**Background**

A rental firm hires out palletizing robots to feed mills, seed merchants and cement packers, mostly for one season at a time. Its units change site several times a year and work in dust under crews who are new to them. It needs a palletizing robot arm with a gripper for filled bags, to work beside a roller table and several pallets.

**Goals**

- Carry 180 kg, gripper included, at 3,195 mm reach, plus 50 kg of the hirer's equipment on the arm.
- Set bags down all round, 1,600 to 2,600 mm from the arm's upright axis, on surfaces 500 to 2,400 mm above the floor.
- Turn about that axis at 90°/s or more.
- Handle bags of up to 50 kg, 400 mm wide and 120 to 200 mm thick, from tables with 50 mm rollers at 82 mm pitch.
- Keep hold of a bag when power or air fails.
- Let a fitter restore the axes' zero positions on site after a motor change.
- Survive a runaway axis at the cost of cheap parts, never of a main structural part.

**Constraints**

- 400 units a year, at a works cost under 45,000 dollars without the control cabinet, which is supplied separately.
- Complete unit under 2,000 kg, standing within 1,400 mm square on concrete. The arm must lift on truck forks 100 mm wide.
- Supply: 400 V three-phase, 13.5 kVA, and air at 6 bar.
- IP65, 0 to 55 °C.
- Tool face to ISO 9409-1 with a 160 mm bolt circle, for tools that the firm already owns.
- The maker is a machine builder with its own machine shop. Its bar, tube and plate come in inch sizes, and its lathes turn slender work no further than eight diameters from a support.

# The design

**How high the shoulder must stand**

I start with the stack. The gripper's tine tips swing 696 mm below the tool face as they open, and the face hangs 250 mm below the wrist axis. To release a bag over a 2,400 mm surface, the wrist must reach about 3,350 mm. With the foot on the floor, the shoulder is at 675 mm and the wrist 2,675 mm above it. The two arms together are only 1,350 + 1,220 = 2,570 mm, so a floor-mounted arm fails. On a 1,500 mm pedestal the wrist has to rise 1,175 mm, which is easy even at 2,600 mm radius. The price is at the bottom: at that radius the lowest release is over a surface about 300 mm high, so pallets cannot stand on the floor.

Reach is 350 + 1,350 cos 5° + 1,220 + 280 = 3,195 mm.

Five axes do the job, because a bag never needs tilting. Rods could keep the tool face level and save a drive, but they add exposed joints for dust to wear. The wrist needs only 180 × 9.81 × 0.28 = 0.49 kN m for the payload and about 0.14 for itself. A small motor gives 8 × 0.85 × 156 = 1.06 kN m, so I drive the axis directly.

**The shoulder's 12 kN m**

At full reach the payload puts 180 × 9.81 × 2.845 = 5.0 kN m on A2. From estimated weights, the arm and the hirer's 50 kg add nearly 7. Through 240:1 at 85%, the motor would need 58 N m continuously. I want one 30 N m motor type for A1, A2 and A3, because that serves the cost aim and the firm's spares. It gives 6.1 kN m at A2, so something must carry the rest.

A steel spring would have to store (22.6 + 36.1)/2 kN × 0.277 m = 8.1 kJ. At 600 MPa in the wire that takes at least 56 kg of wire, and its preload asks for more. I choose a hydropneumatic cylinder with two 0.95 l accumulators. Its 64 mm bore and 35 mm rod leave 2,255 mm². At 160 bar that pulls 36 kN, and at A2's lowest position it acts 197 mm from the axis. This takes off 7.1 kN m and leaves about 4.7 for the motor. Should the pressure be lost, the brake still holds 60 × 240 = 14.4 kN m.

The barrel is 76.2 mm tube. At the 330 bar relief pressure its 74.94 mm spigot sees 211 MPa by the thick-wall formula, against 355 yield. The rod is 476 mm long, or 13.6 diameters, so it is turned half from each end, then ground, chromed and polished.

A3 carries about 4.2 kN m against 5.6 rated. A1 has 13.9 kN m at peak. Payload and arm come to roughly 3,700 kg m², so it reaches 105°/s in about half a second. All reducers are bought cycloidal units whose main bearings are also the joint's bearings. A1 and A6 are hollow, with a spur stage to a motor at the side. The tightest screw ring is A3's case: 16 × 48 kN × 0.15 × 0.161 m = 18.5 kN m against a 14.6 peak. The A1 bearings see about 14 kN m of static tilt, which the supplier must confirm.

**Iron below the elbow, aluminium beyond**

Each kilogram at the wrist axis costs 25 N m at the shoulder. So the forearm and wrist housing are A356-T6, and the base, column and link arm are cheaper, stiffer ductile iron. At 400 a year I sand-cast all five. Welded boxes would need long seams and straightening, and metal moulds would not pay back. Casting asks for 1 to 2° of draft, cores that can be held, and 3 mm of stock on milled faces.

The link arm's wall is 11 mm. Round the open cable mouths, where twist passes into the hubs, it grows inward to as much as 33 mm at the shoulder and 35 mm at the elbow.

The pedestal is welded from 152.4 mm square legs, rectangular tube and plate. Its feet span 1,184 mm.

**Stopping a runaway**

A1 turns ±185°, more than a full circle, so a fixed stop would block it. A nose on the column pushes a slider that travels 81 mm either way before it meets a buffer. Polyurethane pads take slow overruns. In a runaway, mild steel tubes fold by 70%: 138 kN × 50 mm = 6.9 kJ at A1 against 6.5 arriving, and 163 kN × 34 mm = 5.5 kJ at A2 against 5.3. Anvils and strikers are cast on, so no screw takes the blow. A3 and A5 have replaceable pads only.

The A2 blow is 163 kN × 0.244 m = 40 kN m at the shoulder. With the arm's sideways push, I estimate 70 kN m at the floor. Over the feet's 1.165 m diagonal that is 60 kN on one foot. The shoulder's 40 kN m also crosses the A1 bearings, whose supplier must confirm it too.

**Holding a bag**

Suction is unreliable on dusty, porous bags, so two combs of tines reach under the bag. Eight 12.7 mm tines at 82 mm pitch pass the 32 mm gaps between rollers with 9.6 mm a side. A press plate clamps from above.

A 50 kg bag pries each jaw open with 52 N m at rest. At full swing, 50 × 1.83² × 3.195 = 535 N acts 0.25 m below the shaft and brings this to 186. Air in an 80 mm cylinder gives 195. Swing and a 1 g lift together ask for about 230, which air alone does not hold. The cylinder's spring-set end lock does: 5,000 N × 71.6 mm = 358 N m, with or without air. Valves with springs that close the jaws when current fails could crush a hand in open jaws. So each valve has two coils and stays as it was. But a stroke that has begun still runs out, and can crush a hand: a valve that vents the cylinders on a stop must be added. One signal opens both jaws and lifts the press, one shuts the jaws and one presses. With two wires for the supply and three for the switches, that makes the eight ways of the rotary union.

The gripper is made from stock bar, channel and laser-cut plate, so a bent part is cheap to replace.

**Cables through a turning foot**

The trunk hangs free for 1,085 mm through the A1 reducer, so 185° becomes 170° a metre, or perhaps 300 if the upright stretch takes it all. Jacketed power cable would not last. Motor power crosses as loose fine-stranded cores, and the jackets begin on the column. A conduit then loops past shoulder and elbow. A rotary union above the wrist's 60 mm bore takes A6's turns for air and signals.

**Assembly and service**

The pedestal is welded, painted and anchored. The A1 reducer goes into the column from below, the base onto the reducer, and both are bolted down. Link arm, forearm and wrist follow with their motors. The counterbalance is pinned on without pressure and charged afterwards. The gripper goes on whole, by a long key through 22 mm holes. Electrics and harness come last, then oil and zeroing. Every axis has a sprung pin that a probe pushes into a V-groove in the next link, so a fitter can find zero on site.

**Check against the brief**

- 180 kg at 3,195 mm, plus 50 kg: reach met; the drives carry it by calculation. The castings' fatigue strength is to be tested, first at the link arm's mouths.
- Set-down zone: met, from about 300 mm to over 2,800 mm at 2,600 mm radius. At 1,600 mm it takes A2 to −100°, A3 to 136° and A5 to −104°, each at a different height and all in range.
- Turning speed: met, 105°/s against 90.
- Bags: sizes met, 533 mm between the bars and 90 to 250 mm under the press. The closing tines dip 104 mm below the roller tops, so the table must be open between its rollers that far down, over a width of about 880 mm. This stays open until the buyer says whether the tables allow it; if not, the jaws' swing must change.
- Holding without power or air: met by calculation, through the end lock.
- Zeroing on site: provided for, to be tested.
- Runaway: missed by the sum, and to be tested. The tubes have only 4 to 6% in hand, and none if the motor still drives: at A1 that adds 13.9 kN m / 0.3 m × 50 mm = 2.3 kJ. It can also run up to 4,500 rpm, which through 210:1 turns A1 at 129°/s and brings 6.5 × (129/105)² = 9.8 kJ. The tubes must grow longer, for which at A1 the foot's bolts must move out and the column's nose reach further, and the pads of A3 and A5 have to be worked out for a runaway too.
- Works cost: not costed; it must be, against 45,000 dollars. Shared motors, sand castings and stock sections serve it.
- Mass: to be tested. The estimate is 1,703 kg.
- Footprint: met, 1,184 mm against 1,400. The floor anchors, for 60 kN a foot, are not in the model yet and must be worked out.
- Forks: width met, the lift itself to be tested. Tips that end against the drag stop's bed could tip the arm if the driver pushes on, so openings 250 × 68 mm in the base let 100 mm forks right through. Hollows in the base's sides would leave them under 100 mm beside the bed, so the sides are flat. At the openings' roof the way runs from 190 to 297 mm either side of the middle, which is 107 mm, and lower down it is wider.
- Supply: 400 V and 6 bar met. 13.5 kVA is to be tested on a real cycle, since three large motors at full speed and rated torque would ask for 42 kW. The cycle's power must first be worked out, and the cabinet must cap or buffer peaks above the supply.
- IP65 and 0 to 55 °C: sealed parts chosen, to be tested. Servo motors are usually rated at 40 °C; the supplier must confirm the 77% that A2 needs at 55 °C.
- Tool face: met, six M10 on 160 mm round a 100 mm pilot.

The other weak spots are the twisting cores in A1 and the rod eye. The thin screened cables beside those cores bear 310° a metre against perhaps 300, so the trunk needs a twist test, and more free length if it fails. A torn eye would let go up to 250 bar × 2,255 mm² = 56 kN, in a fast stroke at 55 °C, and flame-cut from S355 its estimated fatigue margin would be small. A larger ring has little room beside the link arm, so the eye is milled all round from tempered 42CrMo4. That has at least 900 MPa tensile strength against 470, and fatigue strength roughly follows it, so the margin nearly doubles. It is still to be fatigue-tested.

The longer crush tubes, with all that they ask for, new pads for A3 and A5, the vent valve and the floor anchors are not yet in the model that follows. They hold up its release, and so does the fatigue test of the rod eye.

design.py (build123d, millimetres) builds the pieces and their assembly, and ends with product, the parts list, where each made piece names the folder of its shop programs. Part 1 of 5:

FILE: design.py
"""Five-axis palletizing robot, 180 kg at 3195 mm reach, on a welded pedestal, with a tine gripper for bags."""

import math
from bisect import bisect
from collections import namedtuple
from functools import cache
from itertools import accumulate

from build123d import *


# ---- Axes. In each link's own frame x points along the arm, y to its left and z up.
PEDESTAL_H = 1500
SHOULDER_X, SHOULDER_Z = 350, 675
LINK_L, FOREARM_L = 1350, 1220
WRIST_X, WRIST_DROP = 280, 250
POSE = {"A1": 27, "A2": -76, "A3": 126, "A5": -50, "A6": -29}
RANGE = {"A1": (-185, 185), "A2": (-140, -5), "A3": (0, 155), "A5": (-120, 40), "A6": (-350, 350)}
SPEED = {"A1": 105, "A2": 107, "A3": 114, "A5": 173, "A6": 242}

# ---- Bought drives. A reducer stands on its carrier's face; a motor stands on its flange, shaft down.
Reducer = namedtuple("Reducer", "flange_d body_d height seat flange_t case_pcd case_n case_m carrier_d carrier_pcd carrier_m carrier_angles tube_d ratio kg")
Motor = namedtuple("Motor", "side corner_d length cap flange_t spigot_d pcd m shaft_d shaft_l seat_l key key_top keyway end_m bearing rotor_d stator_d stack brake_l rated peak brake kg")
Stage = namedtuple("Stage", "module pinion wheel width angle")
EVERY_30 = tuple(range(0, 360, 30))
REDUCER = {  # two-stage cycloidal units; A1 and A6 are hollow
    "A1": Reducer(520, 440, 125, 48, 22, 484, 20, 12, 380, 320, 16, EVERY_30, 120, 56, 118),
    "A2": Reducer(410, 345, 135, 54, 22, 380, 24, 12, 295, 256, 16, tuple(q + a for q in range(0, 360, 90) for a in (-18, 0, 18)), 0, 240, 88),
    "A3": Reducer(350, 290, 120, 44, 22, 322, 16, 12, 250, 196, 16, tuple(22.5 * k for k in range(16)), 0, 220, 56),
    "A5": Reducer(240, 196, 90, 34, 14, 219, 12, 8, 170, 148, 10, tuple(q + a for q in range(0, 360, 90) for a in (-17, 0, 17)), 0, 156, 18),
    "A6": Reducer(316, 268, 70, 30, 14, 294, 12, 8, 230, 128, 10, tuple(range(15, 360, 30)), 75, 28, 27),
}
# The screws of cases and carriers are class 10.9, oiled: M8 at 31 N m, M10 at 60, M12 at 104 and M16 at 250 keep at least 21, 33, 48 and 90 kN.
# At a friction of 0.15 the carriers then hold 25.9, 20.7, 21.2, 4.4 and 3.8 kN m and the cases 34.8, 32.8, 18.5, 4.1 and 5.6, against peaks of 13.9, 15.9, 14.6, 3.2 and 2.1.
CLASS_10_9 = ("M8x30", "M8x55", "M10x30", "M10x40", "M12x40", "M16x50", "M16x140", "M16x180")
LARGE = Motor(180, 236, 260, 58, 22, 114.3, 200, 12, 35, 70, 34, 10, 3, 3.3, 12, (40, 80, 18), 100, 150, 116, 34, 30, 78, 60, 26)  # key and keyway: DIN 6885, 10 x 8
SMALL = Motor(115, 152, 215, 40, 14, 95, 130, 8, 19, 62, 24, 6, 2.5, 2.8, 6, (25, 52, 15), 60, 96, 90, 26, 8, 24, 12, 9)  # DIN 6885, 6 x 6
MOTOR = {"A1": LARGE, "A2": LARGE, "A3": LARGE, "A5": SMALL, "A6": SMALL}
STAGE = {"A1": Stage(3, 24, 90, 30, 168), "A6": Stage(2.5, 24, 88, 21, 90)}  # spur stages, and where their motors stand
SWIVEL = {"A1": (32, 70)}  # these sockets point over the column's rim
EFFICIENCY = 0.85
PILOT = 4  # depth of the recess that centres a carrier, and height of a motor's spigot
PLAY = 0.06  # taken off each spigot
SHAFT_SHORT = 0.5  # a motor's shaft ends so far inside its gear, which a screw draws against the shaft's shoulder
MOTOR_SEAL_W, MOTOR_SEAL_T = 7.5, 7  # a DIN 3760 lip seal in each motor's spigot keeps the gear oil from bearing, winding and brake
CASE_START = 8  # a carrier stands so far out of its case
DRAIN = {"A1": (160, 135), "A6": (88, 165)}  # radius and angle of the drain port in the underside of a hollow reducer
DRAIN_WAY = 16
# Ports through the rim of an oil room: angle, level along the reducer's axis, and the rim's radius there.
# That of A3 is the lowest point with A2 at -5 degrees, that of A5 with the forearm level
RIM_PORTS = {"A3": ((-95,), 115, 178), "A5": ((-90, 90), 86, 124.7)}
A2_DRAIN_R = 164

# ---- Castings
STOCK, FLAT_D = 3, 22
SPOT_DEPTH, SPOT_BOSS = 2, (30, 15)  # a spot face in a curved skin; the diameter of the boss behind it, and the metal that this gives the thread
SIDE_FACE, SIDE_CUTTER_D = 20, 32  # a screw's seat on a flank is square, cut by a disc cutter
DRAFT, PAD_DRAFT = math.tan(math.radians(2)), math.tan(math.radians(1))
LEAD, RING_LEAD, LEAD_SLOPE = 0.6, 1.5, math.tan(math.radians(60))  # lead-in of a bore, and of one that takes an O-ring

FOOT, FOOT_R, FOOT_T = 754, 90, 30
BASE_WALL, DECK_UNDER, DECK_HOLE, A1_FACE = 14, 177, 115, 205
BASE_ROWS = [(FOOT_T, 692, 170), (176, 628, 150), (198, 590, 170), (A1_FACE + PILOT, 500, 230)]  # z, side, corner radius
FOOT_BOLTS = [(sx * a, sy * b) for a, b in ((343, 284), (284, 343)) for sx in (1, -1) for sy in (1, -1)]
FOOT_PIN_Y, FOOT_PIN_IN = 362, 18
FORK_SLOT, FORK_Z = (250, 68), 136
RATING_PLATE, RATING_PLATE_T, RATING_PLATE_Y = (110, 60), 0.91, 50
STOP_ANGLE, STOP_X, STOP_Z, STOP_TRAVEL, STOP_ROD_D, STOP_ROD_Z = 180, 300, 216, 81, 44, 38  # drag stop of A1
SLIDER_W, SLIDER_L, HORN_W, HORN_H = 63.5, 90, 40, 31
STOP_BED, STOP_LUG, STOP_LUG_H = 100, 40, 70  # the bed and its two lugs are cast with the base
NOSE_R, NOSE_W, NOSE_Z, NOSE_TOP = 322, 56, 291, 400
# A slow overrun ends on a polyurethane pad. A runaway at full load, reach and speed folds a soft steel tube by up to 70% of its length, and the tube is then changed:
# that of A1 takes 6.9 kJ at 138 kN against 6.5 kJ of arm and rotor, that of A2 5.5 kJ at 163 kN against 5.3 kJ. Diameter, wall, length, and the pad's thickness
Crush = namedtuple("Crush", "d wall length pad")
CRUSH, CRUSH_SPIGOT = {"A1": Crush(63.5, 3.4, 72, 8), "A2": Crush(50.8, 3.96, 48, 6)}, 9
PANEL_X, PANEL_Z, PANEL_OPENING = -368, 104, (200, 92)

# x, half width, bottom, top, widest line, fullness above and below it
COLUMN_ROWS = [
    (-520, 70, 545, 640, 595, 2.4, 2.4), (-480, 118, 497, 645, 575, 2.6, 2.6), (-420, 160, 450, 640, 556, 3, 2.8), (-330, 200, 392, 636, 535, 3.4, 3),
    (-200, 231, 335, 655, 520, 3.6, 3.2), (-60, 244, 322, 695, 515, 3.4, 3.4), (50, 247, 320, 756, 515, 3, 3.4), (150, 245, 325, 825, 520, 2.7, 3.2),
    (250, 238, 346, 872, 535, 2.6, 2.9), (350, 220, 392, 888, 565, 2.6, 2.6), (430, 191, 438, 872, 600, 2.7, 2.5), (490, 155, 490, 835, 635, 2.8, 2.5),
    (530, 118, 548, 788, 658, 2.8, 2.6), (552, 80, 602, 742, 670, 2.7, 2.6), (562, 34, 650, 700, 675, 2.4, 2.4),
]
COLUMN_WALL, COLUMN_RIGHT, RING_R = 15, -110, 262
A1_ROOF, TUB_FLOOR, TUB_DRAIN, A1_MOTOR_Z, A1_PAD = 392, 412, (-296, -20), 422, 186
A2_FACE, A2_MOTOR_Y = -2, 24
RECESS = [(345, 848), (455, 806), (510, 690), (478, 572), (385, 519), (250, 514), (160, 560), (158, 660), (228, 790)]
WINDOW = [(-70, 606, 10), (-290, 596, 30), (-385, 556, 10), (-270, 490, 30), (-138, 500, 20)]
BELLY_POCKETS, BELLY_SLOPE = ((10, 28, 58), (36, 16, 40), (128, 18, 40), (144, 55, 58)), 0.6  # cored out behind the A1 ring: first angle, arc and depth
TAIL_X, TAIL_Z, TAIL_R, TAIL_Y = -490, 605, 78, -150
BOX_X, BOX_Y, BOX_Z, BOX_TILT, BOX_RAIL_W = -398, 50, 420, 36, 21  # the board box stands on two cast rails

# x, right, left, bottom, top, the bevel of the left corners across and up
LINK_ROWS = [
    (-110, -328, -62, -166, 166, 24, 50), (0, -338, -62, -202, 202, 30, 60), (130, -350, -64, -194, 194, 44, 90), (230, -356, -104, -180, 182, 50, 100), (340, -360, -143, -162, 168, 42, 95),
    (520, -362, -152, -141, 152, 38, 86), (760, -362, -146, -126, 144, 36, 80), (960, -356, -139, -126, 146, 36, 80), (1150, -340, -131, -145, 158, 32, 76),
    (LINK_L, -310, -125, -171, 171, 22, 50),
]
LINK_WALL, LINK_PARTING = 11, -250
# Round the open mouths the walls carry the arm's twist into the hubs, and grow inward: right, bottom and top wall at each row
LINK_WALLS = [*[(LINK_WALL, 21, 33)] * 3, (LINK_WALL, 15, 22), *[(LINK_WALL,) * 3] * 4, (22, 28, 28), (22, 35, 35)]
LINK_WEBS = [  # they round the wedges between these walls and the upper hub: x and z from its axis
    [(-230, 139), (-125, 124, 22), (-156, 75), (-150, 60), (-85, 145)],
    [(-230, -130), (-133, -114, 22), (-160, -66), (-154, -50), (-85, -135)],
]
LOWER_HUB_R, LOWER_BACK, UPPER_HUB_R, UPPER_BACK = 207, -168, 176, -222
LINK_HOLE_X, LINK_HOLE_D = 928, 50
LINK_PLUGS = [((330, -150, 10), (0, 1, 0)), ((290, -300, -150), (0, 0, -1))]  # blanked threads for accessories: near which point, and the way out
LEVER_R, LEVER_ANGLE, LEVER_BOSS = 215, 80, 50

# End stops: a cast anvil has a buffer block on each flank, and a cast striker of the next link meets it flat, one degree past the range.
# The way the anvil's draft narrows it, radii, the anvil's half width, the thickness of buffer and striker, the buffer's levels along the reducer's axis, and its screws
Stop = namedtuple("Stop", "angle sense lean inner outer anvil buffer striker low high m")
END_STOP = {"A2": Stop(256, 1, 1, 214, 274, 30, CRUSH["A2"].pad + CRUSH["A2"].length, 72, 58, 108, 6), "A3": Stop(0, -1, 1, 186, 254, 30, 25, 50, 8, 44, 6), "A5": Stop(180, 1, -1, 128, 156, 22, 15, 26, 7, 31, 4)}
OVERRUN, BUFFER_SOLE = 1, 5

# Zeroing: the probe pushes a cartridge's sprung pin onto a hardened plug in the next link, and finds the V-groove that crosses it.
# The pin's ball nose rides up flanks of 30 degrees at any friction under 0.44
GAUGE_R, ZERO_AT = {"A2": 230, "A3": 215, "A5": 141}, {"A1": -20, "A2": -12, "A3": 120, "A5": 0}
GAUGE_LUG, GAUGE_GAP, GAUGE_BORE, GAUGE_PIN_D, GAUGE_NOSE, NOTCH_PAD, A2_GAUGE_ANGLE = 50, 3, 6, 5.96, 2.9, 28, 281
A1_NOTCH_ANGLE, A1_NOTCH_Z, GAUGE_POST = 324, 267, (46, 44, 18)  # the post on the base: length, width, and height above the cartridge
NOTCH_D, NOTCH_L, NOTCH_TIGHT, GROOVE_DEPTH, GROOVE_ANGLE = 12, 8, 0.04, 1.5, 120
CARTRIDGE_SHANK, CARTRIDGE_HEX, CARTRIDGE_FLATS, CARTRIDGE_TOP, SPRING_SEAT, CLIP = 40, 10, 22, 20, 2, (4, 9, 0.7)
GAUGE_SPRING = {"wire": 0.6, "outer": 8.5, "active_coils": 5, "free_length": 17, "fitted_length": 12}

FOREARM_ROWS = [
    (-192, -58, 84, 50, 186, 18, 36), (-150, -68, 128, -50, 197, 30, 70), (-80, -70, 146, -122, 190, 40, 96), (0, -70, 152, -146, 183, 44, 104),
    (100, -70, 156, -128, 180, 46, 104), (215, -72, 150, -100, 177, 46, 104), (450, -100, 98, -80, 160, 38, 92), (730, -122, 54, -73, 133, 28, 76),
    (950, -130, 32, -82, 118, 24, 66), (1100, -128, 24, -104, 114, 18, 50), (FOREARM_L, -116, 21, -118, 118, 14, 30),
]
FOREARM_WALL, FOREARM_PARTING = 14, -22
FOREARM_CORE_BEVEL = (9, 23)  # it keeps the wall even in the corners of the right side
LOAD_PADS = [(-140, 208), (190, 192)]  # x and z of the pads for the 50 kg of extra load
ELBOW_R, TIP_R, TIP_BACK = 152, 122, -134
A3_FACE, A3_WALL, PLATE_Y = -75, -48, 104
PLATE_D, PLATE_T, PLATE_SPIGOT, PLATE_PCD = 282, 14, 236, 260
A5_FACE, A5_MOTOR_Y = 60, 85
COVER_D, COVER_PCD, COVER_OPENING = 150, 128, 100

# x, left, bottom, top
CHEEK_ROWS = [
    (-50, 98, -92, 88), (0, 118, -128, 106), (60, 144, -158, 86), (110, 172, -178, 14), (160, 200, -188, -54), (210, 219, -190, -74), (280, 222, -190, -74),
    (340, 186, -190, -75), (364, 130, -190, -88),
]
CHEEK_WALL, LEDGE, POT_R, POT_TOP, A6_ROOF, A6_MOTOR_Z, EAR_R = 18, (9, 20), 164, -88, -110, -77, 113
CHEEK_WEBS = [  # they round the wedges of the cheek's hollow at the ear, and the upper one thickens the top wall: x and z
    [(200, -96), (150, -88, 60), (107, -50, 22), (76, -86), (76, -10), (118, -10)],
    [(70, -148), (24, -120, 12), (60, -99), (0, -99), (0, -125)],
]
FLANGE_D, FLANGE_T, FLANGE_PCD, FLANGE_PILOT, WRIST_BORE = 200, 25, 160, 100, 60  # ISO 9409-1-160-6-M10
A6_FACE, COUNTERBORE = FLANGE_T - WRIST_DROP, (17.5, 11)
SEAL_W, SEAL_T = 10, 10  # lip seals on the tubes of the hollow reducers
UNION_GRIP, UNION_LIFT, UNION_D, UNION_H, UNION_STAY = 12, 16, 64, 70, 68  # rotary union on the tube of A6

# ---- Counterbalance, along x from its rear pin. Its 1.9 l of gas are charged to 90 bar; the oil stands at 100 bar with the rod in (0.19 l in reserve),
# and at 160 bar with it 277 mm out, which is 36 kN and takes 7 kN m off A2. A fast full stroke gives 215 bar, or 250 bar at 55 C;
Pin = namedtuple("Pin", "seat reach screw")  # length in the casting, from there to the bearing, and of the screw through it
PIN_D, PIN_COLLAR, PIN_FILLET, TAIL_WALL = 60, 78, 2, 106
PIVOT_BORE, PIVOT_D, PIVOT_W, PIVOT_SHOULDERS = 50, 90, 28, (58, 82)  # sealed spherical roller bearing 2210
PIVOT_SEAT = PIVOT_D - 0.04
HEAD_W, HEAD_R, HEAD_L, HEAD_COLLAR = 100, 64, 90, 6
BALANCER_Y = TAIL_Y - HEAD_COLLAR - HEAD_W / 2
BARREL_D, BARREL_SEAT, BORE_D, BARREL_L = 76.2, 75, 64, 360
HEAD_IN, BARREL_IN = 10, 13  # how deep the barrel sits in head and manifold
MANIFOLD_L, MANIFOLD_W, MANIFOLD_H = 60, 100, 244
MANIFOLD_X = HEAD_L + BARREL_L - HEAD_IN - BARREL_IN
# Four tie rods of class 10.9 at 95 N m hold 170 kN against the 114 kN that 330 bar lift; the barrel's whole end face, 925 mm2, bears that at 185 MPa.
TIE_PITCH, TIE_L, ACCUMULATOR_Z, GAUGE_Z = 72, 440, 101, 66
# The rod is ground to ROD_D; its hard chrome, polished to Ra 0.2, brings it to the 35 f7 of guide bush, seal and wiper.
ROD_D, ROD_CHROME, ROD_BORE, ROD_L, ROD_THREAD, PISTON_L = 34.9, 0.03, 35.4, 405, 32, 40
ROD_CENTRE = (6, 5.2)  # the 60 degree centre holes that it is ground on: diameter, depth
ROD_NECK, ROD_NECK_L, NECK_GROOVE = 26, 12, (22.8, 4, 6.7)  # grooves and seats: diameter, from, to
PISTON_GROOVES = [(61, 3.5, 13.2), (53, 16.8, 23.2), (61, 26.8, 36.5)]  # guide ring, seal, guide ring
GUIDE_SEAT, ROD_SEAL_GROOVE, WIPER_SEAT = (39, BARREL_IN, BARREL_IN + 25), (43, 43, 50), (45, MANIFOLD_L - 5, MANIFOLD_L)
BARREL_GROOVE, BARREL_RING, BACK_UP_T, PORT_SEAL_T = (79, 3.5, 8), (74, 2.5), 1.3, 1.5  # the O-ring seals round the barrel's spigot, squeezed by 19%
# Piston and eye are drawn against the rod's shoulders with 400 N m, which is 95 kN and more than the 75 kN of 330 bar, so the threads feel under half of the pull's swing.
ROD_RELIEF = (20.8, 5, 1.5)  # behind each thread: diameter, length, radius
ROD_FLATS, ROD_FLATS_L, ROD_FLATS_Z = 30, 20, ROD_L - 17  # for a spanner; they stay outside the wiper
PISTON_KEY_PCD, PISTON_KEY_HOLE = 43, (8, 10)  # for a face spanner
EYE_W, EYE_R, EYE_L, EYE_NECK = 36, 60, 100, 22
EYE_BLEND = 50  # the milled edge carries the whole pull, and sweeps from ring to neck in this radius
KEEPER = {16: (PIVOT_SHOULDERS[0], 8), 12: (62, 6), 6: (30, 4)}  # diameter and thickness, by screw

# ---- Pedestal
TOP, TOP_T = 1000, 31.75
LEG, LEG_WALL, LEG_AT, RAIL_W = 152.4, 6.35, 412, 101.6
SOLE, SOLE_T, GUSSET_T, RAIL_Z = 360, 19.05, 9.53, 225
LEG_L, RAIL_L = PEDESTAL_H - TOP_T - SOLE_T, 2 * LEG_AT - LEG
EDGE_CHAMFER = 1  # on the cut edges of top and soles
EDGE_BREAK = 0.3  # cut edges that a hand meets are broken by this much, and are drawn square

# ---- Gripper, down from the tool flange; x lies along the bag
ADAPTER_D, ADAPTER_T, POST_PCD, POST_D, POST_L = 262, 15, 228, 30, 70
SEAT_L, SEAT_W, SEAT_T, SEAT_EAR, KEY_WAY_D = 520, 240, 12.7, (145, 192), 22
FRAME_Z = -(ADAPTER_T + POST_L + SEAT_T)
BEAM_W, BEAM_H, BEAM_L, BEAM_X, BEAM_SCREWS = 19.05, 76.2, 500, 247, (-172, -100, 100)
CHANNEL_H, CHANNEL_W, CHANNEL_T, CHANNEL_L = 88.9, 50.8, 7.94, 530
CHANNEL_SPARE_X = 140  # blanked threads in the web, for a sensor's or a slip-sheet lifter's bracket
JAW_Y, JAW_Z, JAW_SWING = 278, -285, 50
# A journal bears 90 MPa with a bag swung and lifted at once, and 130 MPa at all that the end lock holds; it yields at 205.
JAW_SHAFT_D, JAW_SHAFT_L, JAW_ROLL_D, JAW_FILLET = 30, 386, 38.1, 2.5
BUSH_D, BUSH_FLANGE, BUSH_FLANGE_D, BUSH_BOSS, ARM_HUB, CROSS_PIN_L = 34, 2, 42, 30, 28, 55
HANGER_X, HANGER_T, BRIDGE_H, ARM_X, ARM_T = 120, 19.05, 40, 180, 19.05
# A 50 kg bag pries a jaw open with 52 N m at rest, 94 in a 1 g lift, and 186 when A1 swings at full speed and reach. Air at 6 bar holds it
# with 195 N m after losses; the cylinder's end lock, which a spring sets and the opening air frees, holds 358 N m with or without air.
CRANK_R, CRANK_LEAN, CRANK_W, ANCHOR_Y, ANCHOR_Z = 76, 20, 38, -124, -210
CYLINDER_BORE, CYLINDER_ROD, CYLINDER_SIDE, CYLINDER_BODY = 80, 25, 93, (36, 228)  # ISO 15552
Clevis = namedtuple("Clevis", "pin slot width depth nose bush")
ROD_CLEVIS, REAR_CLEVIS = Clevis(20, 20, 40, 40, 20, 23), Clevis(16, 50, 90, 22, 16, 18)  # ISO 8140 M20 x 1.5, ISO 15552 MP2
CLEVIS_END, CLEVIS_WASHER, CLEVIS_CLIP = 16, 3, (12, 23, 1.3)  # both pins end alike, for a washer and a DIN 6799 ring
ANCHOR_T, ANCHOR_W, ANCHOR_NOSE, ANCHOR_TOE, ANCHOR_SLANT = 47.625, 76.2, 17, -34, 35
TINE_BAR, TINE_BAR_L, TINE_BAR_Z, TINE_TOP = 25.4, 635, -520, 15
TINES, TINE_PITCH, TINE_D, TINE_DROP, TINE_L, TINE_BEND = 8, 82, 12.7, 78, 260, 26
SIDE_PLATE_H, SIDE_PLATE_Z, SHEET_T = 76, -463, 3.04
PRESS_L, PRESS_W, PRESS_LIP, PRESS_BEND, PRESS_Z, PRESS_BODY, PRESS_STROKE = 420, 260, 22, 4, -400, 225, 160
VALVES_X, VALVES = -185, (90, 150, 90)

# ---- Connector panel and board box
PANEL, PANEL_T, PANEL_SCREWS = (250, 142), 4.76, (226, 118)
SOCKET_CUT, SOCKET_SCREWS = (112, 36), (130, 32)  # heavy-duty housing, size 24B
HOOD, HOOD_GLAND, HOOD_SCREWS = (140, 52, 54), 22, (154, 32)
GASKET_T, LID_SPACER, LID_T = 3, (7, 2), 4.76  # the lid squeezes the gasket down to its spacers
PANEL_PORTS = {"motors": (0, 16), "data": (-60, -24), "signals": (-20, -24), "air": (20, -24), "earth": (50, -24)}
BOX_L, BOX_W, BOX_H, BOX_WALL, BOX_FLOOR, BOX_SCREWS, LID_SCREWS = 150, 220, 48, 6, 8, (56, 96), (136, 206)
BOARD_L, BOARD_W, BOARD_X, BOARD_LIFT, BOARD_T = 80, 186, -26, 10, 1.6
BOARD_HOLES = [(x, y) for x in (-35, 35) for y in (-88, 88)] + [(-35, 0), (35, 0)]
PLUG_Y = dict(zip(("A6", "A5", "A3", "A2", "A1", "data"), range(-70, 71, 28)))
PLUG_X, GLAND_Z = 31, 25

PITCH = {3: 0.5, 4: 0.7, 5: 0.8, 6: 1, 8: 1.25, 10: 1.5, 12: 1.75, 16: 2, 20: 2.5, 24: 3}
CLEARANCE = {3: 3.4, 4: 4.5, 5: 5.5, 6: 6.6, 8: 9, 10: 11, 12: 13.5, 16: 17.5, 24: 26}
FIXTURE_D = 6.8  # holes by which a casting is screwed to the machine's table
FRONT, BACK, LEFT, RIGHT, UP, DOWN = (1, 0, 0), (-1, 0, 0), (0, 1, 0), (0, -1, 0), (0, 0, 1), (0, 0, -1)
ON_FACE = (Align.CENTER, Align.CENTER, Align.MIN)


# ==== Sketches, lofts and holes that many pieces share
def facing(at, way, x=None):
    """A place whose z points along way."""
    z = Vector(way).normalized()
    x = Vector(x or (FRONT if abs(z.X) < 0.9 else LEFT))
    return Plane(Vector(at), x - z * x.dot(z), z).location


def polar(r, angle):
    return r * math.cos(math.radians(angle)), r * math.sin(math.radians(angle))


def circle_of(place, pcd, angles, z=0, start=0):
    """Places on a bolt circle, at the angles given or at so many even steps."""
    angles = [start + 360 * k / angles for k in range(angles)] if isinstance(angles, int) else angles
    return [place * Pos(*polar(pcd / 2, a), z) for a in angles]


def grid_of(place, dx, dy, z=0):
    return [place * Pos(x, y, z) for x in sorted({-dx / 2, dx / 2}) for y in sorted({-dy / 2, dy / 2})]


def outline(corners):
    """A polygon; a third number at a corner is its radius."""
    with BuildSketch() as sketch:
        Polygon(*[c[:2] for c in corners], align=None)
        for radius in sorted({c[2] for c in corners if len(c) > 2}):
            fillet([sketch.vertices().sort_by_distance(c[:2])[0] for c in corners if c[2:] == (radius,)], radius)
    return sketch.sketch


def rounded(width, height, radius):
    return outline([(sx * width / 2, sy * height / 2, radius) for sx, sy in ((1, 1), (-1, 1), (-1, -1), (1, -1))])


def half_section(corners):
    """The (r, z) outline of a piece that is round about z."""
    return Plane.XZ * outline(corners)


def turned(corners, place=Location()):
    with BuildPart() as part:
        revolve(half_section(corners), Axis.Z)
    return place * part.part


def disc(d, z0, z1, place=Location(), bore=0):
    return turned([(bore / 2, z0), (d / 2, z0), (d / 2, z1), (bore / 2, z1)], place)


def boss(d, depth, place, edge=4):
    """A cast boss whose top lies at place, with draft and a round edge."""
    return turned([(0, 0), (d / 2, 0, edge), (d / 2 + depth * DRAFT, -depth), (0, -depth)], place)


def drafted(place, sketch, up, down=0, taper=1):
    """A pad that stands on the parting of a casting, with draft both ways."""
    with BuildPart() as part:
        for amount in filter(None, (up, -down)):
            extrude(place * sketch, amount, dir=Plane(place).z_dir, taper=taper)
    return part.part


def even(rows, count):
    """Rows at even steps, on curves that pass through the given ones and never overshoot them."""
    steps = [math.hypot(b[0] - a[0], max(abs(v - u) for u, v in zip(a[1:5], b[1:5]))) for a, b in zip(rows, rows[1:])]
    rates = [[(v - u) / h for u, v in zip(a, b)] for a, b, h in zip(rows, rows[1:], steps)]
    slopes = [rates[0], *([2 * p * q / (p + q) if p * q > 0 else 0 for p, q in zip(a, b)] for a, b in zip(rates, rates[1:])), rates[-1]]
    run, out = [0, *accumulate(steps)], []
    for s in (run[-1] * i / (count - 1) for i in range(count)):
        k = min(bisect(run, s), len(steps)) - 1
        t, h = (s - run[k]) / steps[k], steps[k]
        weights = ((1 + 2 * t) * (1 - t) ** 2, t * t * (3 - 2 * t), t * (1 - t) ** 2 * h, t * t * (t - 1) * h)
        out.append([sum(w * v for w, v in zip(weights, values)) for values in zip(rows[k], rows[k + 1], slopes[k], slopes[k + 1])])
    return out


def beam(rows, parting, wall=0, bevel=(14, 36)):
    """An arm lofted through bevelled sections that lean in from the parting; with wall, the room inside it. A row may end in its own right, bottom and top wall."""
    sections = []
    for x, right, left, bottom, top, across, up, *walls in even(rows, 16):
        beside, below, above = walls or (wall, wall, wall)
        right, left, bottom, top, up, radius = right + beside, left - wall, bottom + below, top - above, up - 0.7 * wall, 22 - wall
        upper = [(left, up, 60), (left - across, (left - across - parting) * DRAFT, radius), (parting, 0), (right + bevel[0], (parting - right) * DRAFT, radius), (right, bevel[1], radius)]
        corners = [(y, top - dz, *r) for y, dz, *r in upper] + [(y, bottom + dz, *r) for y, dz, *r in upper[::-1]]
        sections.append(Plane.YZ.offset(x) * outline(corners))
    with BuildPart() as part:
        loft(sections)
    return part.part


def egg(rows, wall=0):
    """A smooth body lofted through superellipses; with wall, the room inside it."""
    sections = []
    for x, half, bottom, top, widest, above, below in even(rows, 26):
        edges = []
        for high, power in ((top - 1.15 * wall - widest, above), (bottom + 1.15 * wall - widest, below)):
            rays = [polar(1, 15 * k) for k in range(13)]
            points = [(x, (half - wall) * c / (size := (abs(c) ** power + abs(s) ** power) ** (1 / power)), widest + high * s / size) for c, s in rays]
            ways = [Vector(0, 0, way * high * math.pi / 12) for way in (1, -1)]
            edges.append(Edge.make_spline([Vector(p) for p in points], ways, parameters=list(range(13)), scale=False))
        sections.append(Face(Wire(edges)))
    with BuildPart() as part:
        loft(sections)
    return part.part


def on_skin(skin, near, way):
    """The place, square to the skin and just clear of it, where a line through near leaves a sculpted body."""
    hits = [hit for face in skin.faces() for hit in face.find_intersection_points(Axis(near, way))]
    point, normal = max(hits, key=lambda hit: hit[0].dot(Vector(way)))
    return facing(point, normal * math.copysign(1, normal.dot(Vector(way)))) * Pos(0, 0, 0.3)


Drilled = namedtuple("Drilled", "place d depth m pitch thread lead reamed flat", defaults=(0, 0, 0, 0, False, False))  # place: on the face or on a cast flat, z out of the metal
Seat = namedtuple("Seat", "place d height cored wall lead mouth", defaults=(0, False, 0, 0))  # a milled round: floor, diameter, height of metal above it, hole cast in it, lead-in and its height


def tapped(places, m, thread, depth=None, pitch=None, lead=0):
    pitch = pitch or PITCH[m]
    return [Drilled(p, round(m - pitch + 0.01, 1), depth or thread + 3 * pitch, m, pitch, thread, lead) for p in places]


def plain(places, d, depth, lead=0, reamed=False):
    return [Drilled(p, d, depth, lead=lead, reamed=reamed) for p in places]


@cache
def drill_shape(d, depth, m, thread, lead):
    mouth = [(m / 2, lead), (m / 2, -thread), (d / 2, -thread)] if m else [(d / 2, lead)]
    return turned([(0, lead), *mouth, (d / 2, -depth), (0, -depth - 0.3 * d)])


def cast_flats(holes):
    """Where a nut or a screw's head bears on a curved skin, the pattern is flattened."""
    flat = turned([(0, 0), (FLAT_D / 2, 0), (FLAT_D / 2 + 6, 1.6), (0, 1.6)])
    return [h.place * flat for group in holes.values() for h in group if h.flat]


def drill(holes):
    """Cuts named groups of holes in the piece that is being built."""
    for flat in cast_flats(holes):
        add(flat, mode=Mode.SUBTRACT)
    add([h.place * drill_shape(h.d, h.depth, h.m, h.thread, h.lead) for group in holes.values() for h in group], mode=Mode.SUBTRACT)


def bore_seat(mouth, d, depth, cored=0, lead=LEAD):
    """A bore that fits, from the face at mouth down, with its lead-in."""
    return Seat(mouth * Pos(0, 0, -depth), d, depth + 1, cored, True, lead, depth)


def lead_in(mouth, d):
    """The lead-in at the far end of a bore."""
    return Seat(mouth, d, 0, lead=LEAD)


def mill(seats):
    """Cuts the round seats of a casting, and their lead-ins."""
    add([disc(seat.d, 0, seat.height, seat.place) for seat in seats.values() if seat.height], mode=Mode.SUBTRACT)
    for seat in seats.values():
        if seat.lead:
            cone = [(seat.d / 2 + out, seat.mouth + (out - seat.lead) * LEAD_SLOPE) for out in (-0.5, seat.lead + 0.2)]
            add(turned([(0, cone[0][1]), *cone, (0, cone[1][1])], seat.place), mode=Mode.SUBTRACT)


def centres(axis):
    stage = STAGE[axis]
    return stage.module * (stage.pinion + stage.wheel) / 2


# ==== Where the drives sit, each in the frame of the casting that carries it
FLIP = Rot(180, 0, 0)
A1_AT = Pos(0, 0, A1_FACE)
A1_MOTOR_AT = Pos(*polar(centres("A1"), STAGE["A1"].angle), A1_MOTOR_Z) * Rot(0, 0, 180)
A2_ON_COLUMN, A2_ON_LINK = facing((SHOULDER_X, A2_FACE, SHOULDER_Z), RIGHT), facing((0, A2_FACE, 0), RIGHT)
A2_MOTOR_AT = facing((SHOULDER_X, A2_MOTOR_Y, SHOULDER_Z), LEFT, BACK)
A3_ON_LINK, A3_ON_FOREARM = facing((LINK_L, A3_FACE, 0), RIGHT), facing((0, A3_FACE, 0), RIGHT)
PLATE_AT = facing((0, PLATE_Y, 0), LEFT, DOWN)
A3_MOTOR_AT = PLATE_AT * Pos(0, 0, PLATE_T)
A5_ON_FOREARM, A5_ON_WRIST = facing((FOREARM_L, A5_FACE, 0), RIGHT), facing((0, A5_FACE, 0), RIGHT)
A5_MOTOR_AT = facing((0, A5_MOTOR_Y, 0), LEFT, UP)
A6_AT = Pos(WRIST_X, 0, A6_FACE)
A6_MOTOR_AT = Pos(WRIST_X, centres("A6"), A6_MOTOR_Z) * Rot(0, 0, 180)
EYEBOLT_AT = facing((70, -236, 425), RIGHT)
TAIL_AT = facing((TAIL_X, TAIL_Y, TAIL_Z), RIGHT)
LEVER_AT = facing((0, LOWER_BACK - 6, 0), RIGHT) * Pos(*polar(LEVER_R, LEVER_ANGLE))
TAIL_PIN = Pin(70, TAIL_Y - BALANCER_Y - PIVOT_W / 2, 180)
LEVER_PIN = Pin(60, LEVER_AT.position.Y - BALANCER_Y - PIVOT_W / 2, 140)
UNION_AT = Pos(WRIST_X, 0, POT_TOP + UNION_LIFT)
STOP_AT = Rot(0, 0, STOP_ANGLE) * Pos(STOP_X, 0, STOP_Z)
STOP_END = STOP_TRAVEL + SLIDER_L / 2 + CRUSH["A1"].length + CRUSH["A1"].pad
COVER_AT = facing((FOREARM_L, TIP_BACK, 0), RIGHT)
PANEL_AT = Pos(PANEL_X, 0, 0) * Rot(0, 1, 0) * facing((0, 0, PANEL_Z), BACK)
BOX_PAD_AT = Pos(BOX_X, 0, BOX_Z) * Rot(0, 180 + BOX_TILT, 0)
BOX_AT = BOX_PAD_AT * Rot(-1, 0, 0) * Pos(0, BOX_Y)


def case_holes(axis, place):
    r = REDUCER[axis]
    return tapped([p * FLIP for p in circle_of(place, r.case_pcd, r.case_n, r.seat, 180 / r.case_n)], r.case_m, 21 if r.case_m > 8 else 19)


def carrier_holes(axis, place, wall):
    r = REDUCER[axis]
    return plain(circle_of(place, r.carrier_pcd, r.carrier_angles), CLEARANCE[r.carrier_m], wall + 1)


def motor_holes(motor, place):
    return tapped(circle_of(place, motor.pcd, 4, start=45), motor.m, *((21, 24) if motor is LARGE else (18, 20)))


def case_seats(axis, place, rim_d):
    """The face and the bore that take a reducer's case."""
    r = REDUCER[axis]
    face = place * Pos(0, 0, r.seat) * FLIP
    return {f"{axis} case face": Seat(face, rim_d, STOCK + 1, r.body_d - 2 * STOCK), f"{axis} case bore": bore_seat(face, r.body_d, 24, r.body_d - 2 * STOCK, RING_LEAD)}


def case_room(axis, place, top):
    """The cored room for a reducer, with stock in its bore and relieved behind it."""
    r = REDUCER[axis]
    bore, relief = r.body_d / 2 - STOCK, r.body_d / 2 + 3
    return turned([(0, r.seat - 30), (bore, r.seat - 30), (bore, r.seat + 18), (relief, r.seat + 26), (relief, top, 6), (0, top)], place)


def oil_plugs(places, wall):
    return tapped(places, 16, 12, wall + 3, 1.5, lead=3)


def rim_ports(axis, place):
    angles, level, rim = RIM_PORTS[axis]
    return oil_plugs([place * Rot(0, 0, angle) * facing((rim, 0, level), FRONT) for angle in angles], rim - REDUCER[axis].body_d / 2 - 3)


def drain_at(axis):
    return Pos(*polar(*DRAIN[axis]))


def cartridge_hole(place, thickness=GAUGE_LUG):
    return tapped([place], 12, 14, thickness + 1, 1)


def gauge_at(axis, place, angle, z):
    return place * Rot(0, 0, angle) * Pos(GAUGE_R[axis], 0, z)


def notch(place):
    """The seat of a notch plug, which is pressed in flush with its groove along x."""
    return plain([place], NOTCH_D, NOTCH_L + 1, lead=1, reamed=True)


def vee_groove(place, length):
    """It runs along x, across the way that the gauge pin travels."""
    half = (GROOVE_DEPTH + 1) * math.tan(math.radians(GROOVE_ANGLE / 2))
    with BuildPart() as part:
        extrude(place * (Plane.YZ * outline([(0, -GROOVE_DEPTH), (half, 1), (-half, 1)])), length / 2, both=True)
    return part.part


def anvil_seen(axis, angle):
    """Where the anvil stands, seen from the strikers' link, at that angle of the axis."""
    return END_STOP[axis].angle + END_STOP[axis].sense * angle


def stop_draft(axis, low, high, lean):
    """The level of a stop's thick end, the way from there to its thin end, and how much thicker it is there than at the buffer."""
    s, root = END_STOP[axis], low if lean > 0 else high
    return Pos(0, 0, root), lean * (high - low), abs((s.low + s.high) / 2 - root) * PAD_DRAFT


def anvil(axis, place, foot, top, beyond=0):
    s = END_STOP[axis]
    root, height, more = stop_draft(axis, foot, top, s.lean)
    half, outer = s.anvil + more, s.outer + beyond
    return drafted(place * Rot(0, 0, s.angle) * root, outline([(s.inner, -half), (outer, -half), (outer + 12, 0, 20), (outer, half), (s.inner, half)]), height)


def buffer_places(axis, place):
    s = END_STOP[axis]
    return [place * Rot(0, 0, s.angle) * facing(((s.inner + s.outer) / 2, side * s.anvil, (s.low + s.high) / 2), (0, side, s.lean * PAD_DRAFT)) for side in (1, -1)]


def buffer_screws(axis, flank=Location()):
    s = END_STOP[axis]
    return [flank] if axis in CRUSH else grid_of(flank, (s.outer - s.inner) / 2, 0)


def buffer_holes(axis, place):
    return tapped([p for flank in buffer_places(axis, place) for p in buffer_screws(axis, flank)], END_STOP[axis].m, 14)


def strikers(axis, place, low, high, clear=None):
    """The two noses that meet the buffers; between the levels of clear they keep off the reducer."""
    s, noses = END_STOP[axis], []
    root, height, more = stop_draft(axis, low, high, -s.lean)
    face, back = s.anvil + s.buffer - more, s.anvil + s.buffer + s.striker
    for side, angle in zip((-1, 1), sorted(anvil_seen(axis, end) for end in RANGE[axis])):
        nose = outline([(0.6 * s.inner, side * face), (s.outer - 3, side * face, 3), (s.outer - 16, side * back, 12), (0.6 * s.inner, side * back)][::side])
        with BuildPart() as part:
            add(drafted(place * Rot(0, 0, angle + side * OVERRUN) * root, nose, height))
            if clear:
                add(disc(2 * s.inner - 4, *clear, place), mode=Mode.SUBTRACT)
        noses.append(part.part)
    return noses


def pin_seat(place, pin):
    return bore_seat(place, PIN_D, pin.seat + 2, lead=PIN_FILLET + 0.2)


def pin_pocket(place, pin):
    """The hole cast for that seat."""
    return turned([(0, 2 * STOCK), (PIN_D / 2 - STOCK, 2 * STOCK), (PIN_D / 2 - 2 * STOCK, STOCK - pin.seat, 8), (0, STOCK - pin.seat)], place)


def pin_thread(place, pin, thread):
    return tapped([pin_seat(place, pin).place], 16, thread)


def motor_ring(m):
    return round(m.spigot_d + 10), 2.5


def ring_seat(axis, place):
    """The step for the O-ring that keeps the oil from a carrier's screws."""
    bore, cord = motor_ring(MOTOR[axis])
    return {f"{axis} O-ring step": Seat(place * Pos(0, 0, -0.8 * cord), bore + 2 * cord, 0.8 * cord, MOTOR[axis].spigot_d - 2 * STOCK, True)}


def clamp_holes(places, thread=13.3):
    return tapped(places, 10, thread, thread + 2.3, lead=3)


def skin_holes(skin, spots, thread=13.3):
    """Holes for clamps in a curved skin, each on a flat for its lock nut."""
    return [hole._replace(flat=True) for hole in clamp_holes([on_skin(skin, near, way) * Pos(0, 0, -1) for near, way in spots], thread)]


# ==== Base
POST_AT = Rot(0, 0, A1_NOTCH_ANGLE + ZERO_AT["A1"]) * Pos(RING_R + GAUGE_GAP + GAUGE_LUG, 0, A1_NOTCH_Z + 1)
A1_GAUGE_AT = POST_AT * facing((0, 0, 0), (1, 0, PAD_DRAFT))


def base_shell(rows):
    with BuildPart() as part:
        loft([Plane.XY.offset(z) * rounded(side, side, radius) for z, side, radius in rows], ruled=True)
    return part.part


def stop_bed():
    """The bed of the drag stop; each of its lugs takes the blow into the casting."""
    gap = outline([(STOP_END - STOCK, STOCK), (STOP_END - STOCK + 2, 100), (STOCK - STOP_END - 2, 100), (STOCK - STOP_END, STOCK)])
    with BuildPart() as part:
        add(drafted(STOP_AT * Pos(0, 0, -STOP_Z), rounded(STOP_BED, 2 * (STOP_END + STOP_LUG) + 9, 10), STOP_Z + STOP_LUG_H))
        extrude(STOP_AT * facing((0, 0, 0), FRONT) * gap, STOP_BED, both=True, mode=Mode.SUBTRACT)
    return part.part


def gauge_post():
    """It carries the A1 cartridge, under the way of the column's nose."""
    (length, width, above), below = GAUGE_POST, A1_NOTCH_Z - DECK_UNDER
    return drafted(POST_AT * Pos(below * PAD_DRAFT - length / 2, 0, -below), rounded(length, width, 6), below + above)


def stop_pocket(inset=0):
    return rounded(STOP_BED + 30 - 2 * inset, 2 * (STOP_END - inset), 12)


@cache
def base_skin():
    with BuildPart() as part:
        extrude(Plane.XY.offset(-STOCK) * rounded(FOOT, FOOT, FOOT_R), FOOT_T + STOCK, taper=2)
        fillet(part.edges().group_by(Axis.Z)[-1], 5)
        add(base_shell(BASE_ROWS))
        add(drafted(Pos(PANEL_X + 50, 0), rounded(100, 280, 10), 188))  # housing of the connector panel
        add([stop_bed(), gauge_post()])
    return part.part


@cache
def base_room():
    (z0, side0, r0), (z1, side1, r1) = BASE_ROWS[:2]
    inside = 2 * BASE_WALL
    with BuildPart() as part:
        add(base_shell([(-STOCK, side0 - inside + 4, r0 - BASE_WALL), (z0, side0 - inside, r0 - BASE_WALL), (z1 - 9, side1 - inside + 2, r1 - BASE_WALL), (DECK_UNDER - STOCK, side1 - inside - 16, r1 - BASE_WALL)]))
        for angle in range(45, 360, 90):  # the forks pass right through, 190 to 297 mm either side of the middle
            extrude(Rot(0, 0, angle) * facing((280, 0, FORK_Z), FRONT) * rounded(*FORK_SLOT, 14), 160)
        extrude(PANEL_AT * rounded(*PANEL_OPENING, 12), -90)
        add(disc(DECK_HOLE, DECK_UNDER - 20, A1_FACE + 30))
    return part.part


def base_seats():
    seats = {
        "Foot": Seat(FLIP, 2 * FOOT, STOCK + 1),
        "Screw face": Seat(Pos(0, 0, DECK_UNDER) * FLIP, 356, STOCK + 1, DECK_HOLE),
        "A1 carrier recess": bore_seat(A1_AT * Pos(0, 0, PILOT), REDUCER["A1"].carrier_d, PILOT, DECK_HOLE),
    }
    for k, (x, y) in enumerate(FOOT_BOLTS, 1):
        seats[f"Spot face {k}"] = Seat(Pos(x, y, FOOT_T - 2), 46, 3)
    return seats


@cache
def base_holes():
    return {
        "carrier": carrier_holes("A1", A1_AT, A1_FACE - DECK_UNDER),
        "bolts": plain([Pos(x, y, FOOT_T - 2) for x, y in FOOT_BOLTS], CLEARANCE[24], FOOT_T),
        "pins": plain(grid_of(FLIP, 0, 2 * FOOT_PIN_Y), 12, FOOT_T + 3, reamed=True),
        "panel": tapped(grid_of(PANEL_AT, *PANEL_SCREWS), 6, 14),
        "stop rod": plain([STOP_AT * facing((0, side * (STOP_END + STOP_LUG + 1), STOP_ROD_Z), (0, side, 0)) for side in (1, -1)], STOP_ROD_D, STOP_LUG + 2),
        "stop": tapped([STOP_AT * facing((STOP_ROD_D / 2 + 24, side * (STOP_END + STOP_LUG / 2), STOP_ROD_Z), FRONT) for side in (1, -1)], 10, 28),
        "drain": plain([A1_AT * drain_at("A1")], DRAIN_WAY, A1_FACE - DECK_UNDER + 1),
        "cartridge": cartridge_hole(A1_GAUGE_AT, GAUGE_POST[0]),
        "fixture": plain(circle_of(A1_AT, 420, range(0, 271, 54), PILOT), FIXTURE_D, 40),
        "clamp": clamp_holes([facing((-195, 0, DECK_UNDER - STOCK), DOWN)]),
    }


def make_base():
    with BuildPart() as part:
        add(base_skin())
        add(base_room(), mode=Mode.SUBTRACT)
        extrude(STOP_AT * stop_pocket(), STOP_LUG_H + 1, mode=Mode.SUBTRACT)
        mill(base_seats())
        drill(base_holes())
    return part.part


# ==== Rotating column
RING_Z = A1_FACE + REDUCER["A1"].seat
A1_NOTCH_AT = Rot(0, 0, A1_NOTCH_ANGLE) * facing((RING_R, 0, A1_NOTCH_Z), FRONT, UP)
A2_NOTCH_AT = gauge_at("A2", A2_ON_COLUMN, A2_GAUGE_ANGLE - ZERO_AT["A2"], END_STOP["A2"].low - GAUGE_GAP)


def link_sweep(wall=0, hub_wall=0):
    """What the link arm and the counterbalance sweep on the column's right side."""
    face, side = PILOT - hub_wall, A2_FACE - COLUMN_RIGHT - wall
    return turned([(0, face), (272 + wall / 2, face, 20), (352 + wall / 2, side, 20), (1000, side), (1000, 400), (0, 400)], A2_ON_COLUMN)


def stop_nose():
    """It pushes the slider of the A1 stop, and is rooted in the ring and in the belly above it."""
    side = outline([(RING_R - 36, NOSE_Z), (NOSE_R, NOSE_Z, 4), (NOSE_R, NOSE_TOP), (RING_R - 36, NOSE_TOP)])
    with BuildPart() as part:
        add(drafted(Plane.XZ.location, side, NOSE_W / 2, NOSE_W / 2))
        flanks = part.faces().sort_by(Axis.Y)
        fillet(flanks[0].edges() + flanks[-1].edges(), 3)
    return part.part


@cache
def column_skin():
    with BuildPart() as part:
        add(egg(COLUMN_ROWS))
        add(link_sweep(), mode=Mode.SUBTRACT)
        add(turned([(0, RING_Z - STOCK), (RING_R, RING_Z - STOCK), (RING_R, 332), (RING_R - 6, 338), (RING_R - 24, 412, 50), (0, 416)], Rot(0, 0, -90)))
        add(turned([(0, STOCK), (TAIL_R - 6, STOCK, 8), (TAIL_R, TAIL_Y), (TAIL_R - 3, TAIL_Y - 60, 16), (0, TAIL_Y - 60)], TAIL_AT))
        add(stop_nose())
        add(boss(72, 150, EYEBOLT_AT))  # for the lifting tackle
        add([anvil("A2", A2_ON_COLUMN, 0, END_STOP["A2"].high + 2, 24), boss(NOTCH_PAD, 60, A2_NOTCH_AT * Pos(0, 0, STOCK))])
        add([drafted(place * facing((0, 0, -22), LEFT), rounded(BOX_RAIL_W, 44, 3), 112, 14) for place in grid_of(BOX_PAD_AT, BOX_SCREWS[0], 0)])
        add(pin_pocket(TAIL_AT, TAIL_PIN), mode=Mode.SUBTRACT)
    return part.part

def ring_pockets():
    """The reliefs between the screws of the A1 ring; it is left full round the nose, at the zeroing notch and at the back."""
    with BuildPart() as part:
        loft([facing((x, 0, RING_Z + 36), FRONT) * rounded(w, h, r) for x, w, h, r in ((RING_R - 16, 26, 24, 9), (RING_R + 2, 44, 40, 14))])
    count = REDUCER["A1"].case_n
    angles = [360 * k / count for k in range(2, count - 1)]
    return [Rot(0, 0, angle) * part.part for angle in angles if angle not in (180, A1_NOTCH_ANGLE)]


def recess_sketch():
    with BuildSketch() as sketch:
        with BuildLine():
            Spline(*RECESS, periodic=True)
        make_face()
    return sketch.sketch


def tub_opening():
    return outline([(-340, -78, 50), (-20, -78, 50), (60, 20, 50), (60, 156, 50), (-340, 156, 50)])


def belly_pockets():
    """They core out the wedges where the belly meets the ring, and drain into the oil room of A1."""
    wall = REDUCER["A1"].body_d / 2 + 3
    with BuildPart() as part:
        for start, arc, depth in BELLY_POCKETS:
            section = half_section([(wall - 10, A1_ROOF - (depth + 10) * BELLY_SLOPE), (wall + depth, A1_ROOF, 4), (wall - 10, A1_ROOF)])
            revolve(Rot(0, 0, start) * section, Axis.Z, arc)
    return part.part


@cache
def column_room():
    with BuildPart() as part:
        add(egg(COLUMN_ROWS[1:-3], COLUMN_WALL))
        add(link_sweep(COLUMN_WALL, A2_MOTOR_Y - A2_FACE + PILOT + STOCK + 2), mode=Mode.SUBTRACT)
        extrude(Plane.XZ * outline([(-470, TUB_FLOOR), (470, TUB_FLOOR), (470, 600), (200, 740), (180, 762), (232, 822), (200, 900), (-470, 900)]), 300, both=True, mode=Mode.INTERSECT)
        add(turned([(0, -TAIL_WALL), (TAIL_R - 20, -TAIL_WALL, 10), (TAIL_R - 20, TAIL_Y - 42, 10), (0, TAIL_Y - 42)], TAIL_AT * Rot(0, 0, 180)))
        extrude(Plane.XZ.offset(-A2_MOTOR_Y - STOCK) * recess_sketch(), -240)
        extrude(Plane.XZ.offset(-120) * outline(WINDOW), -147)
        extrude(Plane.XY.offset(560) * tub_opening(), 240)
        extrude(A1_MOTOR_AT * Pos(0, 0, STOCK) * rounded(A1_PAD, A1_PAD, 24), -20, mode=Mode.SUBTRACT)
        add(case_room("A1", A1_AT, A1_ROOF - A1_FACE))
        add(belly_pockets())
        add(disc(REDUCER["A1"].tube_d + 6, A1_ROOF - 5, A1_MOTOR_Z + 20))
        add(disc(LARGE.spigot_d - 2 * STOCK, -34, 10, A1_MOTOR_AT))
        add(disc(LARGE.spigot_d - 2 * STOCK, -50, 10, A2_MOTOR_AT))
    return part.part


def column_seats():
    cored, tube = LARGE.spigot_d - 2 * STOCK, REDUCER["A1"].tube_d
    return {
        **case_seats("A1", A1_AT, 2 * RING_R + 6),
        "A1 motor bore": bore_seat(A1_MOTOR_AT, LARGE.spigot_d, 32, cored),
        "A1 seal bore": bore_seat(Pos(0, 0, A1_ROOF) * FLIP, tube + 2 * SEAL_W, SEAL_T, tube + 6),
        "A2 carrier recess": bore_seat(A2_ON_COLUMN * Pos(0, 0, PILOT), REDUCER["A2"].carrier_d, PILOT, cored),
        **ring_seat("A2", A2_ON_COLUMN),
        "A2 motor bore": Seat(A2_ON_COLUMN * Pos(0, 0, -30), LARGE.spigot_d, 30, cored, True),
        "Notch pad": Seat(A2_NOTCH_AT, NOTCH_PAD + 10, STOCK + 1),
        "Tail face": Seat(TAIL_AT, 2 * TAIL_R, STOCK + 1),
        "Tail pin bore": pin_seat(TAIL_AT, TAIL_PIN),
        "A2 motor face": Seat(A2_MOTOR_AT, 282, STOCK + 1, cored),
        "A2 motor bore's mouth": lead_in(A2_MOTOR_AT, LARGE.spigot_d),
    }


@cache
def column_holes():
    skin = column_skin()
    return {
        "case": case_holes("A1", A1_AT),
        "A1 motor": motor_holes(LARGE, A1_MOTOR_AT),
        "carrier": carrier_holes("A2", A2_ON_COLUMN, A2_MOTOR_Y - A2_FACE),
        "A2 motor": motor_holes(LARGE, A2_MOTOR_AT),
        "A2 buffers": buffer_holes("A2", A2_ON_COLUMN),
        "pin": pin_thread(TAIL_AT, TAIL_PIN, TAIL_WALL - TAIL_PIN.seat + 3),
        "tub drain": plain([Pos(*TUB_DRAIN, TUB_FLOOR)], 14, 45),
        "eyebolt": tapped([EYEBOLT_AT], 20, 32),
        "box": tapped(grid_of(BOX_AT, *BOX_SCREWS), 6, 14),
        "oil": oil_plugs([Pos(30, 112, TUB_FLOOR), Pos(-30, 128, TUB_FLOOR)], TUB_FLOOR - A1_ROOF),
        "notch": notch(A1_NOTCH_AT) + notch(A2_NOTCH_AT),
        "clamp": skin_holes(skin, COLUMN_CLAMPS) + skin_holes(skin, [((-415, 160, 555), LEFT)], 20),
    }


COLUMN_CLAMPS = [((-150, 178, 640), UP), ((TAIL_X, -90, TAIL_Z), (-1, 0, -0.35)), ((-110, -230, 352), (-0.43, -0.9, 0.2))]


def make_rotating_column():
    with BuildPart() as part:
        add(column_skin())
        add([column_room(), *ring_pockets()], mode=Mode.SUBTRACT)
        extrude(A1_MOTOR_AT * rounded(A1_PAD + 4, A1_PAD + 4, 26), STOCK + 1, mode=Mode.SUBTRACT)
        mill(column_seats())
        drill(column_holes())
    return part.part


# ==== Link arm
A3_GAUGE_Z = END_STOP["A3"].high + GAUGE_GAP


def hub(axis, place, radius, back):
    face, depth = REDUCER[axis].seat - STOCK, place.position.Y - back
    return turned([(0, face), (radius, face, 3), (radius + (depth - face) * DRAFT, depth, 18), (0, depth)], place)


def lug(place, radius, angle, top, back, size, root=12):
    """A round-ended nose on a hub."""
    nose = outline([(radius - size - root, -size - 8), (radius + size, -size, size - 2), (radius + size, size, size - 2), (radius - size - root, size + 8)])
    with BuildPart() as part:
        extrude(place * Rot(0, 0, angle) * Pos(0, 0, place.position.Y - top) * nose, top - back)
    return part.part


def link_mouths():
    """The right side is cut back at both hubs, where the cables go in and out."""
    lower = [(-300, LOWER_BACK + 22), (-20, LOWER_BACK + 22), (40, -182, 80), (190, -380), (-300, -380)]
    upper = [(LINK_L + 230, UPPER_BACK + 22), (LINK_L - 60, UPPER_BACK + 22), (LINK_L - 150, -300, 120), (LINK_L - 290, -380), (LINK_L + 230, -380)]
    with BuildPart() as part:
        extrude(outline(lower), 280, dir=(0.3, 0, 1), both=True)
        extrude(outline(upper), 260, both=True)
    return part.part


def elbow_strikers():
    return strikers("A3", A3_ON_LINK, END_STOP["A3"].low, 105, (0, REDUCER["A3"].seat + 2))


def shoulder_strikers():
    return strikers("A2", A2_ON_LINK, END_STOP["A2"].low, END_STOP["A2"].high)


@cache
def link_skin():
    with BuildPart() as part:
        add(beam(LINK_ROWS, LINK_PARTING))
        add(link_mouths(), mode=Mode.SUBTRACT)
        add(hub("A2", A2_ON_LINK * Rot(0, 0, 180), LOWER_HUB_R, LOWER_BACK))
        add(hub("A3", A3_ON_LINK, UPPER_HUB_R, UPPER_BACK))
        add(lug(A2_ON_LINK, LEVER_R, LEVER_ANGLE, -60, LEVER_AT.position.Y - STOCK, LEVER_BOSS))
        add(shoulder_strikers())
        add(pin_pocket(LEVER_AT, LEVER_PIN), mode=Mode.SUBTRACT)
        add(elbow_strikers())
        add(lug(A3_ON_LINK, GAUGE_R["A3"], anvil_seen("A3", ZERO_AT["A3"]), A3_FACE - A3_GAUGE_Z, A3_FACE - A3_GAUGE_Z - GAUGE_LUG, 18, 30))
        add(boss(FLAT_D, 2 * STOCK, LINK_EARTH_AT * Pos(0, 0, STOCK), 1))
    return part.part


@cache
def link_spots():
    """The milled seats of the blanking screws: on the left side, parallel to the hubs' faces, and on the underside."""
    left, under = (on_skin(link_skin(), near, way) * Pos(0, 0, -SPOT_DEPTH) for near, way in LINK_PLUGS)
    return facing(left.position, LEFT) * Pos(0, 0, -SPOT_DEPTH), facing(under.position, Plane(under).z_dir.project_to_plane(Plane.XZ))


@cache
def link_room():
    with BuildPart() as part:
        add(beam([row + walls for row, walls in zip(LINK_ROWS, LINK_WALLS)], LINK_PARTING, LINK_WALL))
        for place, radius, back in ((A2_ON_LINK * Rot(0, 0, 180), LOWER_HUB_R, LOWER_BACK), (A3_ON_LINK, UPPER_HUB_R, UPPER_BACK)):
            depth = place.position.Y - back
            add(turned([(0, 0), (radius - 2, 0), (radius - 2, depth, 8), (0, depth)], place), mode=Mode.SUBTRACT)
        for web in LINK_WEBS:
            extrude(A3_ON_LINK * outline(web), A3_FACE - UPPER_BACK, dir=RIGHT, mode=Mode.SUBTRACT)
        add(lug(A2_ON_LINK, LEVER_R, LEVER_ANGLE, -50, LEVER_AT.position.Y - STOCK, LEVER_BOSS - 1), mode=Mode.SUBTRACT)
        add(elbow_strikers()[0], mode=Mode.SUBTRACT)
        add([boss(*SPOT_BOSS, spot * Pos(0, 0, -SPOT_BOSS[1]) * FLIP) for spot in link_spots()], mode=Mode.SUBTRACT)
        add(disc(LINK_HOLE_D - 2 * STOCK, -40, 25, link_hole_at()))
        extrude(facing((LINK_L - 145, -295, 6), RIGHT) * rounded(140, 200, 65), 60)  # it blunts the lip of the upper mouth
    return part.part


def link_hole_at():
    return facing((LINK_HOLE_X, -142, 10), LEFT)


def link_gear_rooms():
    return [case_room(axis, place, REDUCER[axis].height + 5) for axis, place in (("A2", A2_ON_LINK), ("A3", A3_ON_LINK))]


def link_seats():
    return {
        **case_seats("A2", A2_ON_LINK, 2 * LOWER_HUB_R + 6),
        **case_seats("A3", A3_ON_LINK, 2 * UPPER_HUB_R + 4),
        "Cap face": Seat(link_hole_at(), LINK_HOLE_D + 8, 5, LINK_HOLE_D - 2 * STOCK),
        "Cap bore": bore_seat(link_hole_at(), LINK_HOLE_D, 14, LINK_HOLE_D - 2 * STOCK),
        "Lever face": Seat(LEVER_AT, 2 * LEVER_BOSS + 8, STOCK + 1),
        "Lever pin bore": pin_seat(LEVER_AT, LEVER_PIN),
        "Earth pad": Seat(LINK_EARTH_AT, FLAT_D + 8, STOCK + 1),
        "Spot face": Seat(link_spots()[0], FLAT_D, 4 * SPOT_DEPTH),
    }


LINK_EARTH_AT, EARTH_LUG = facing((40, LOWER_BACK, 115), RIGHT), 2
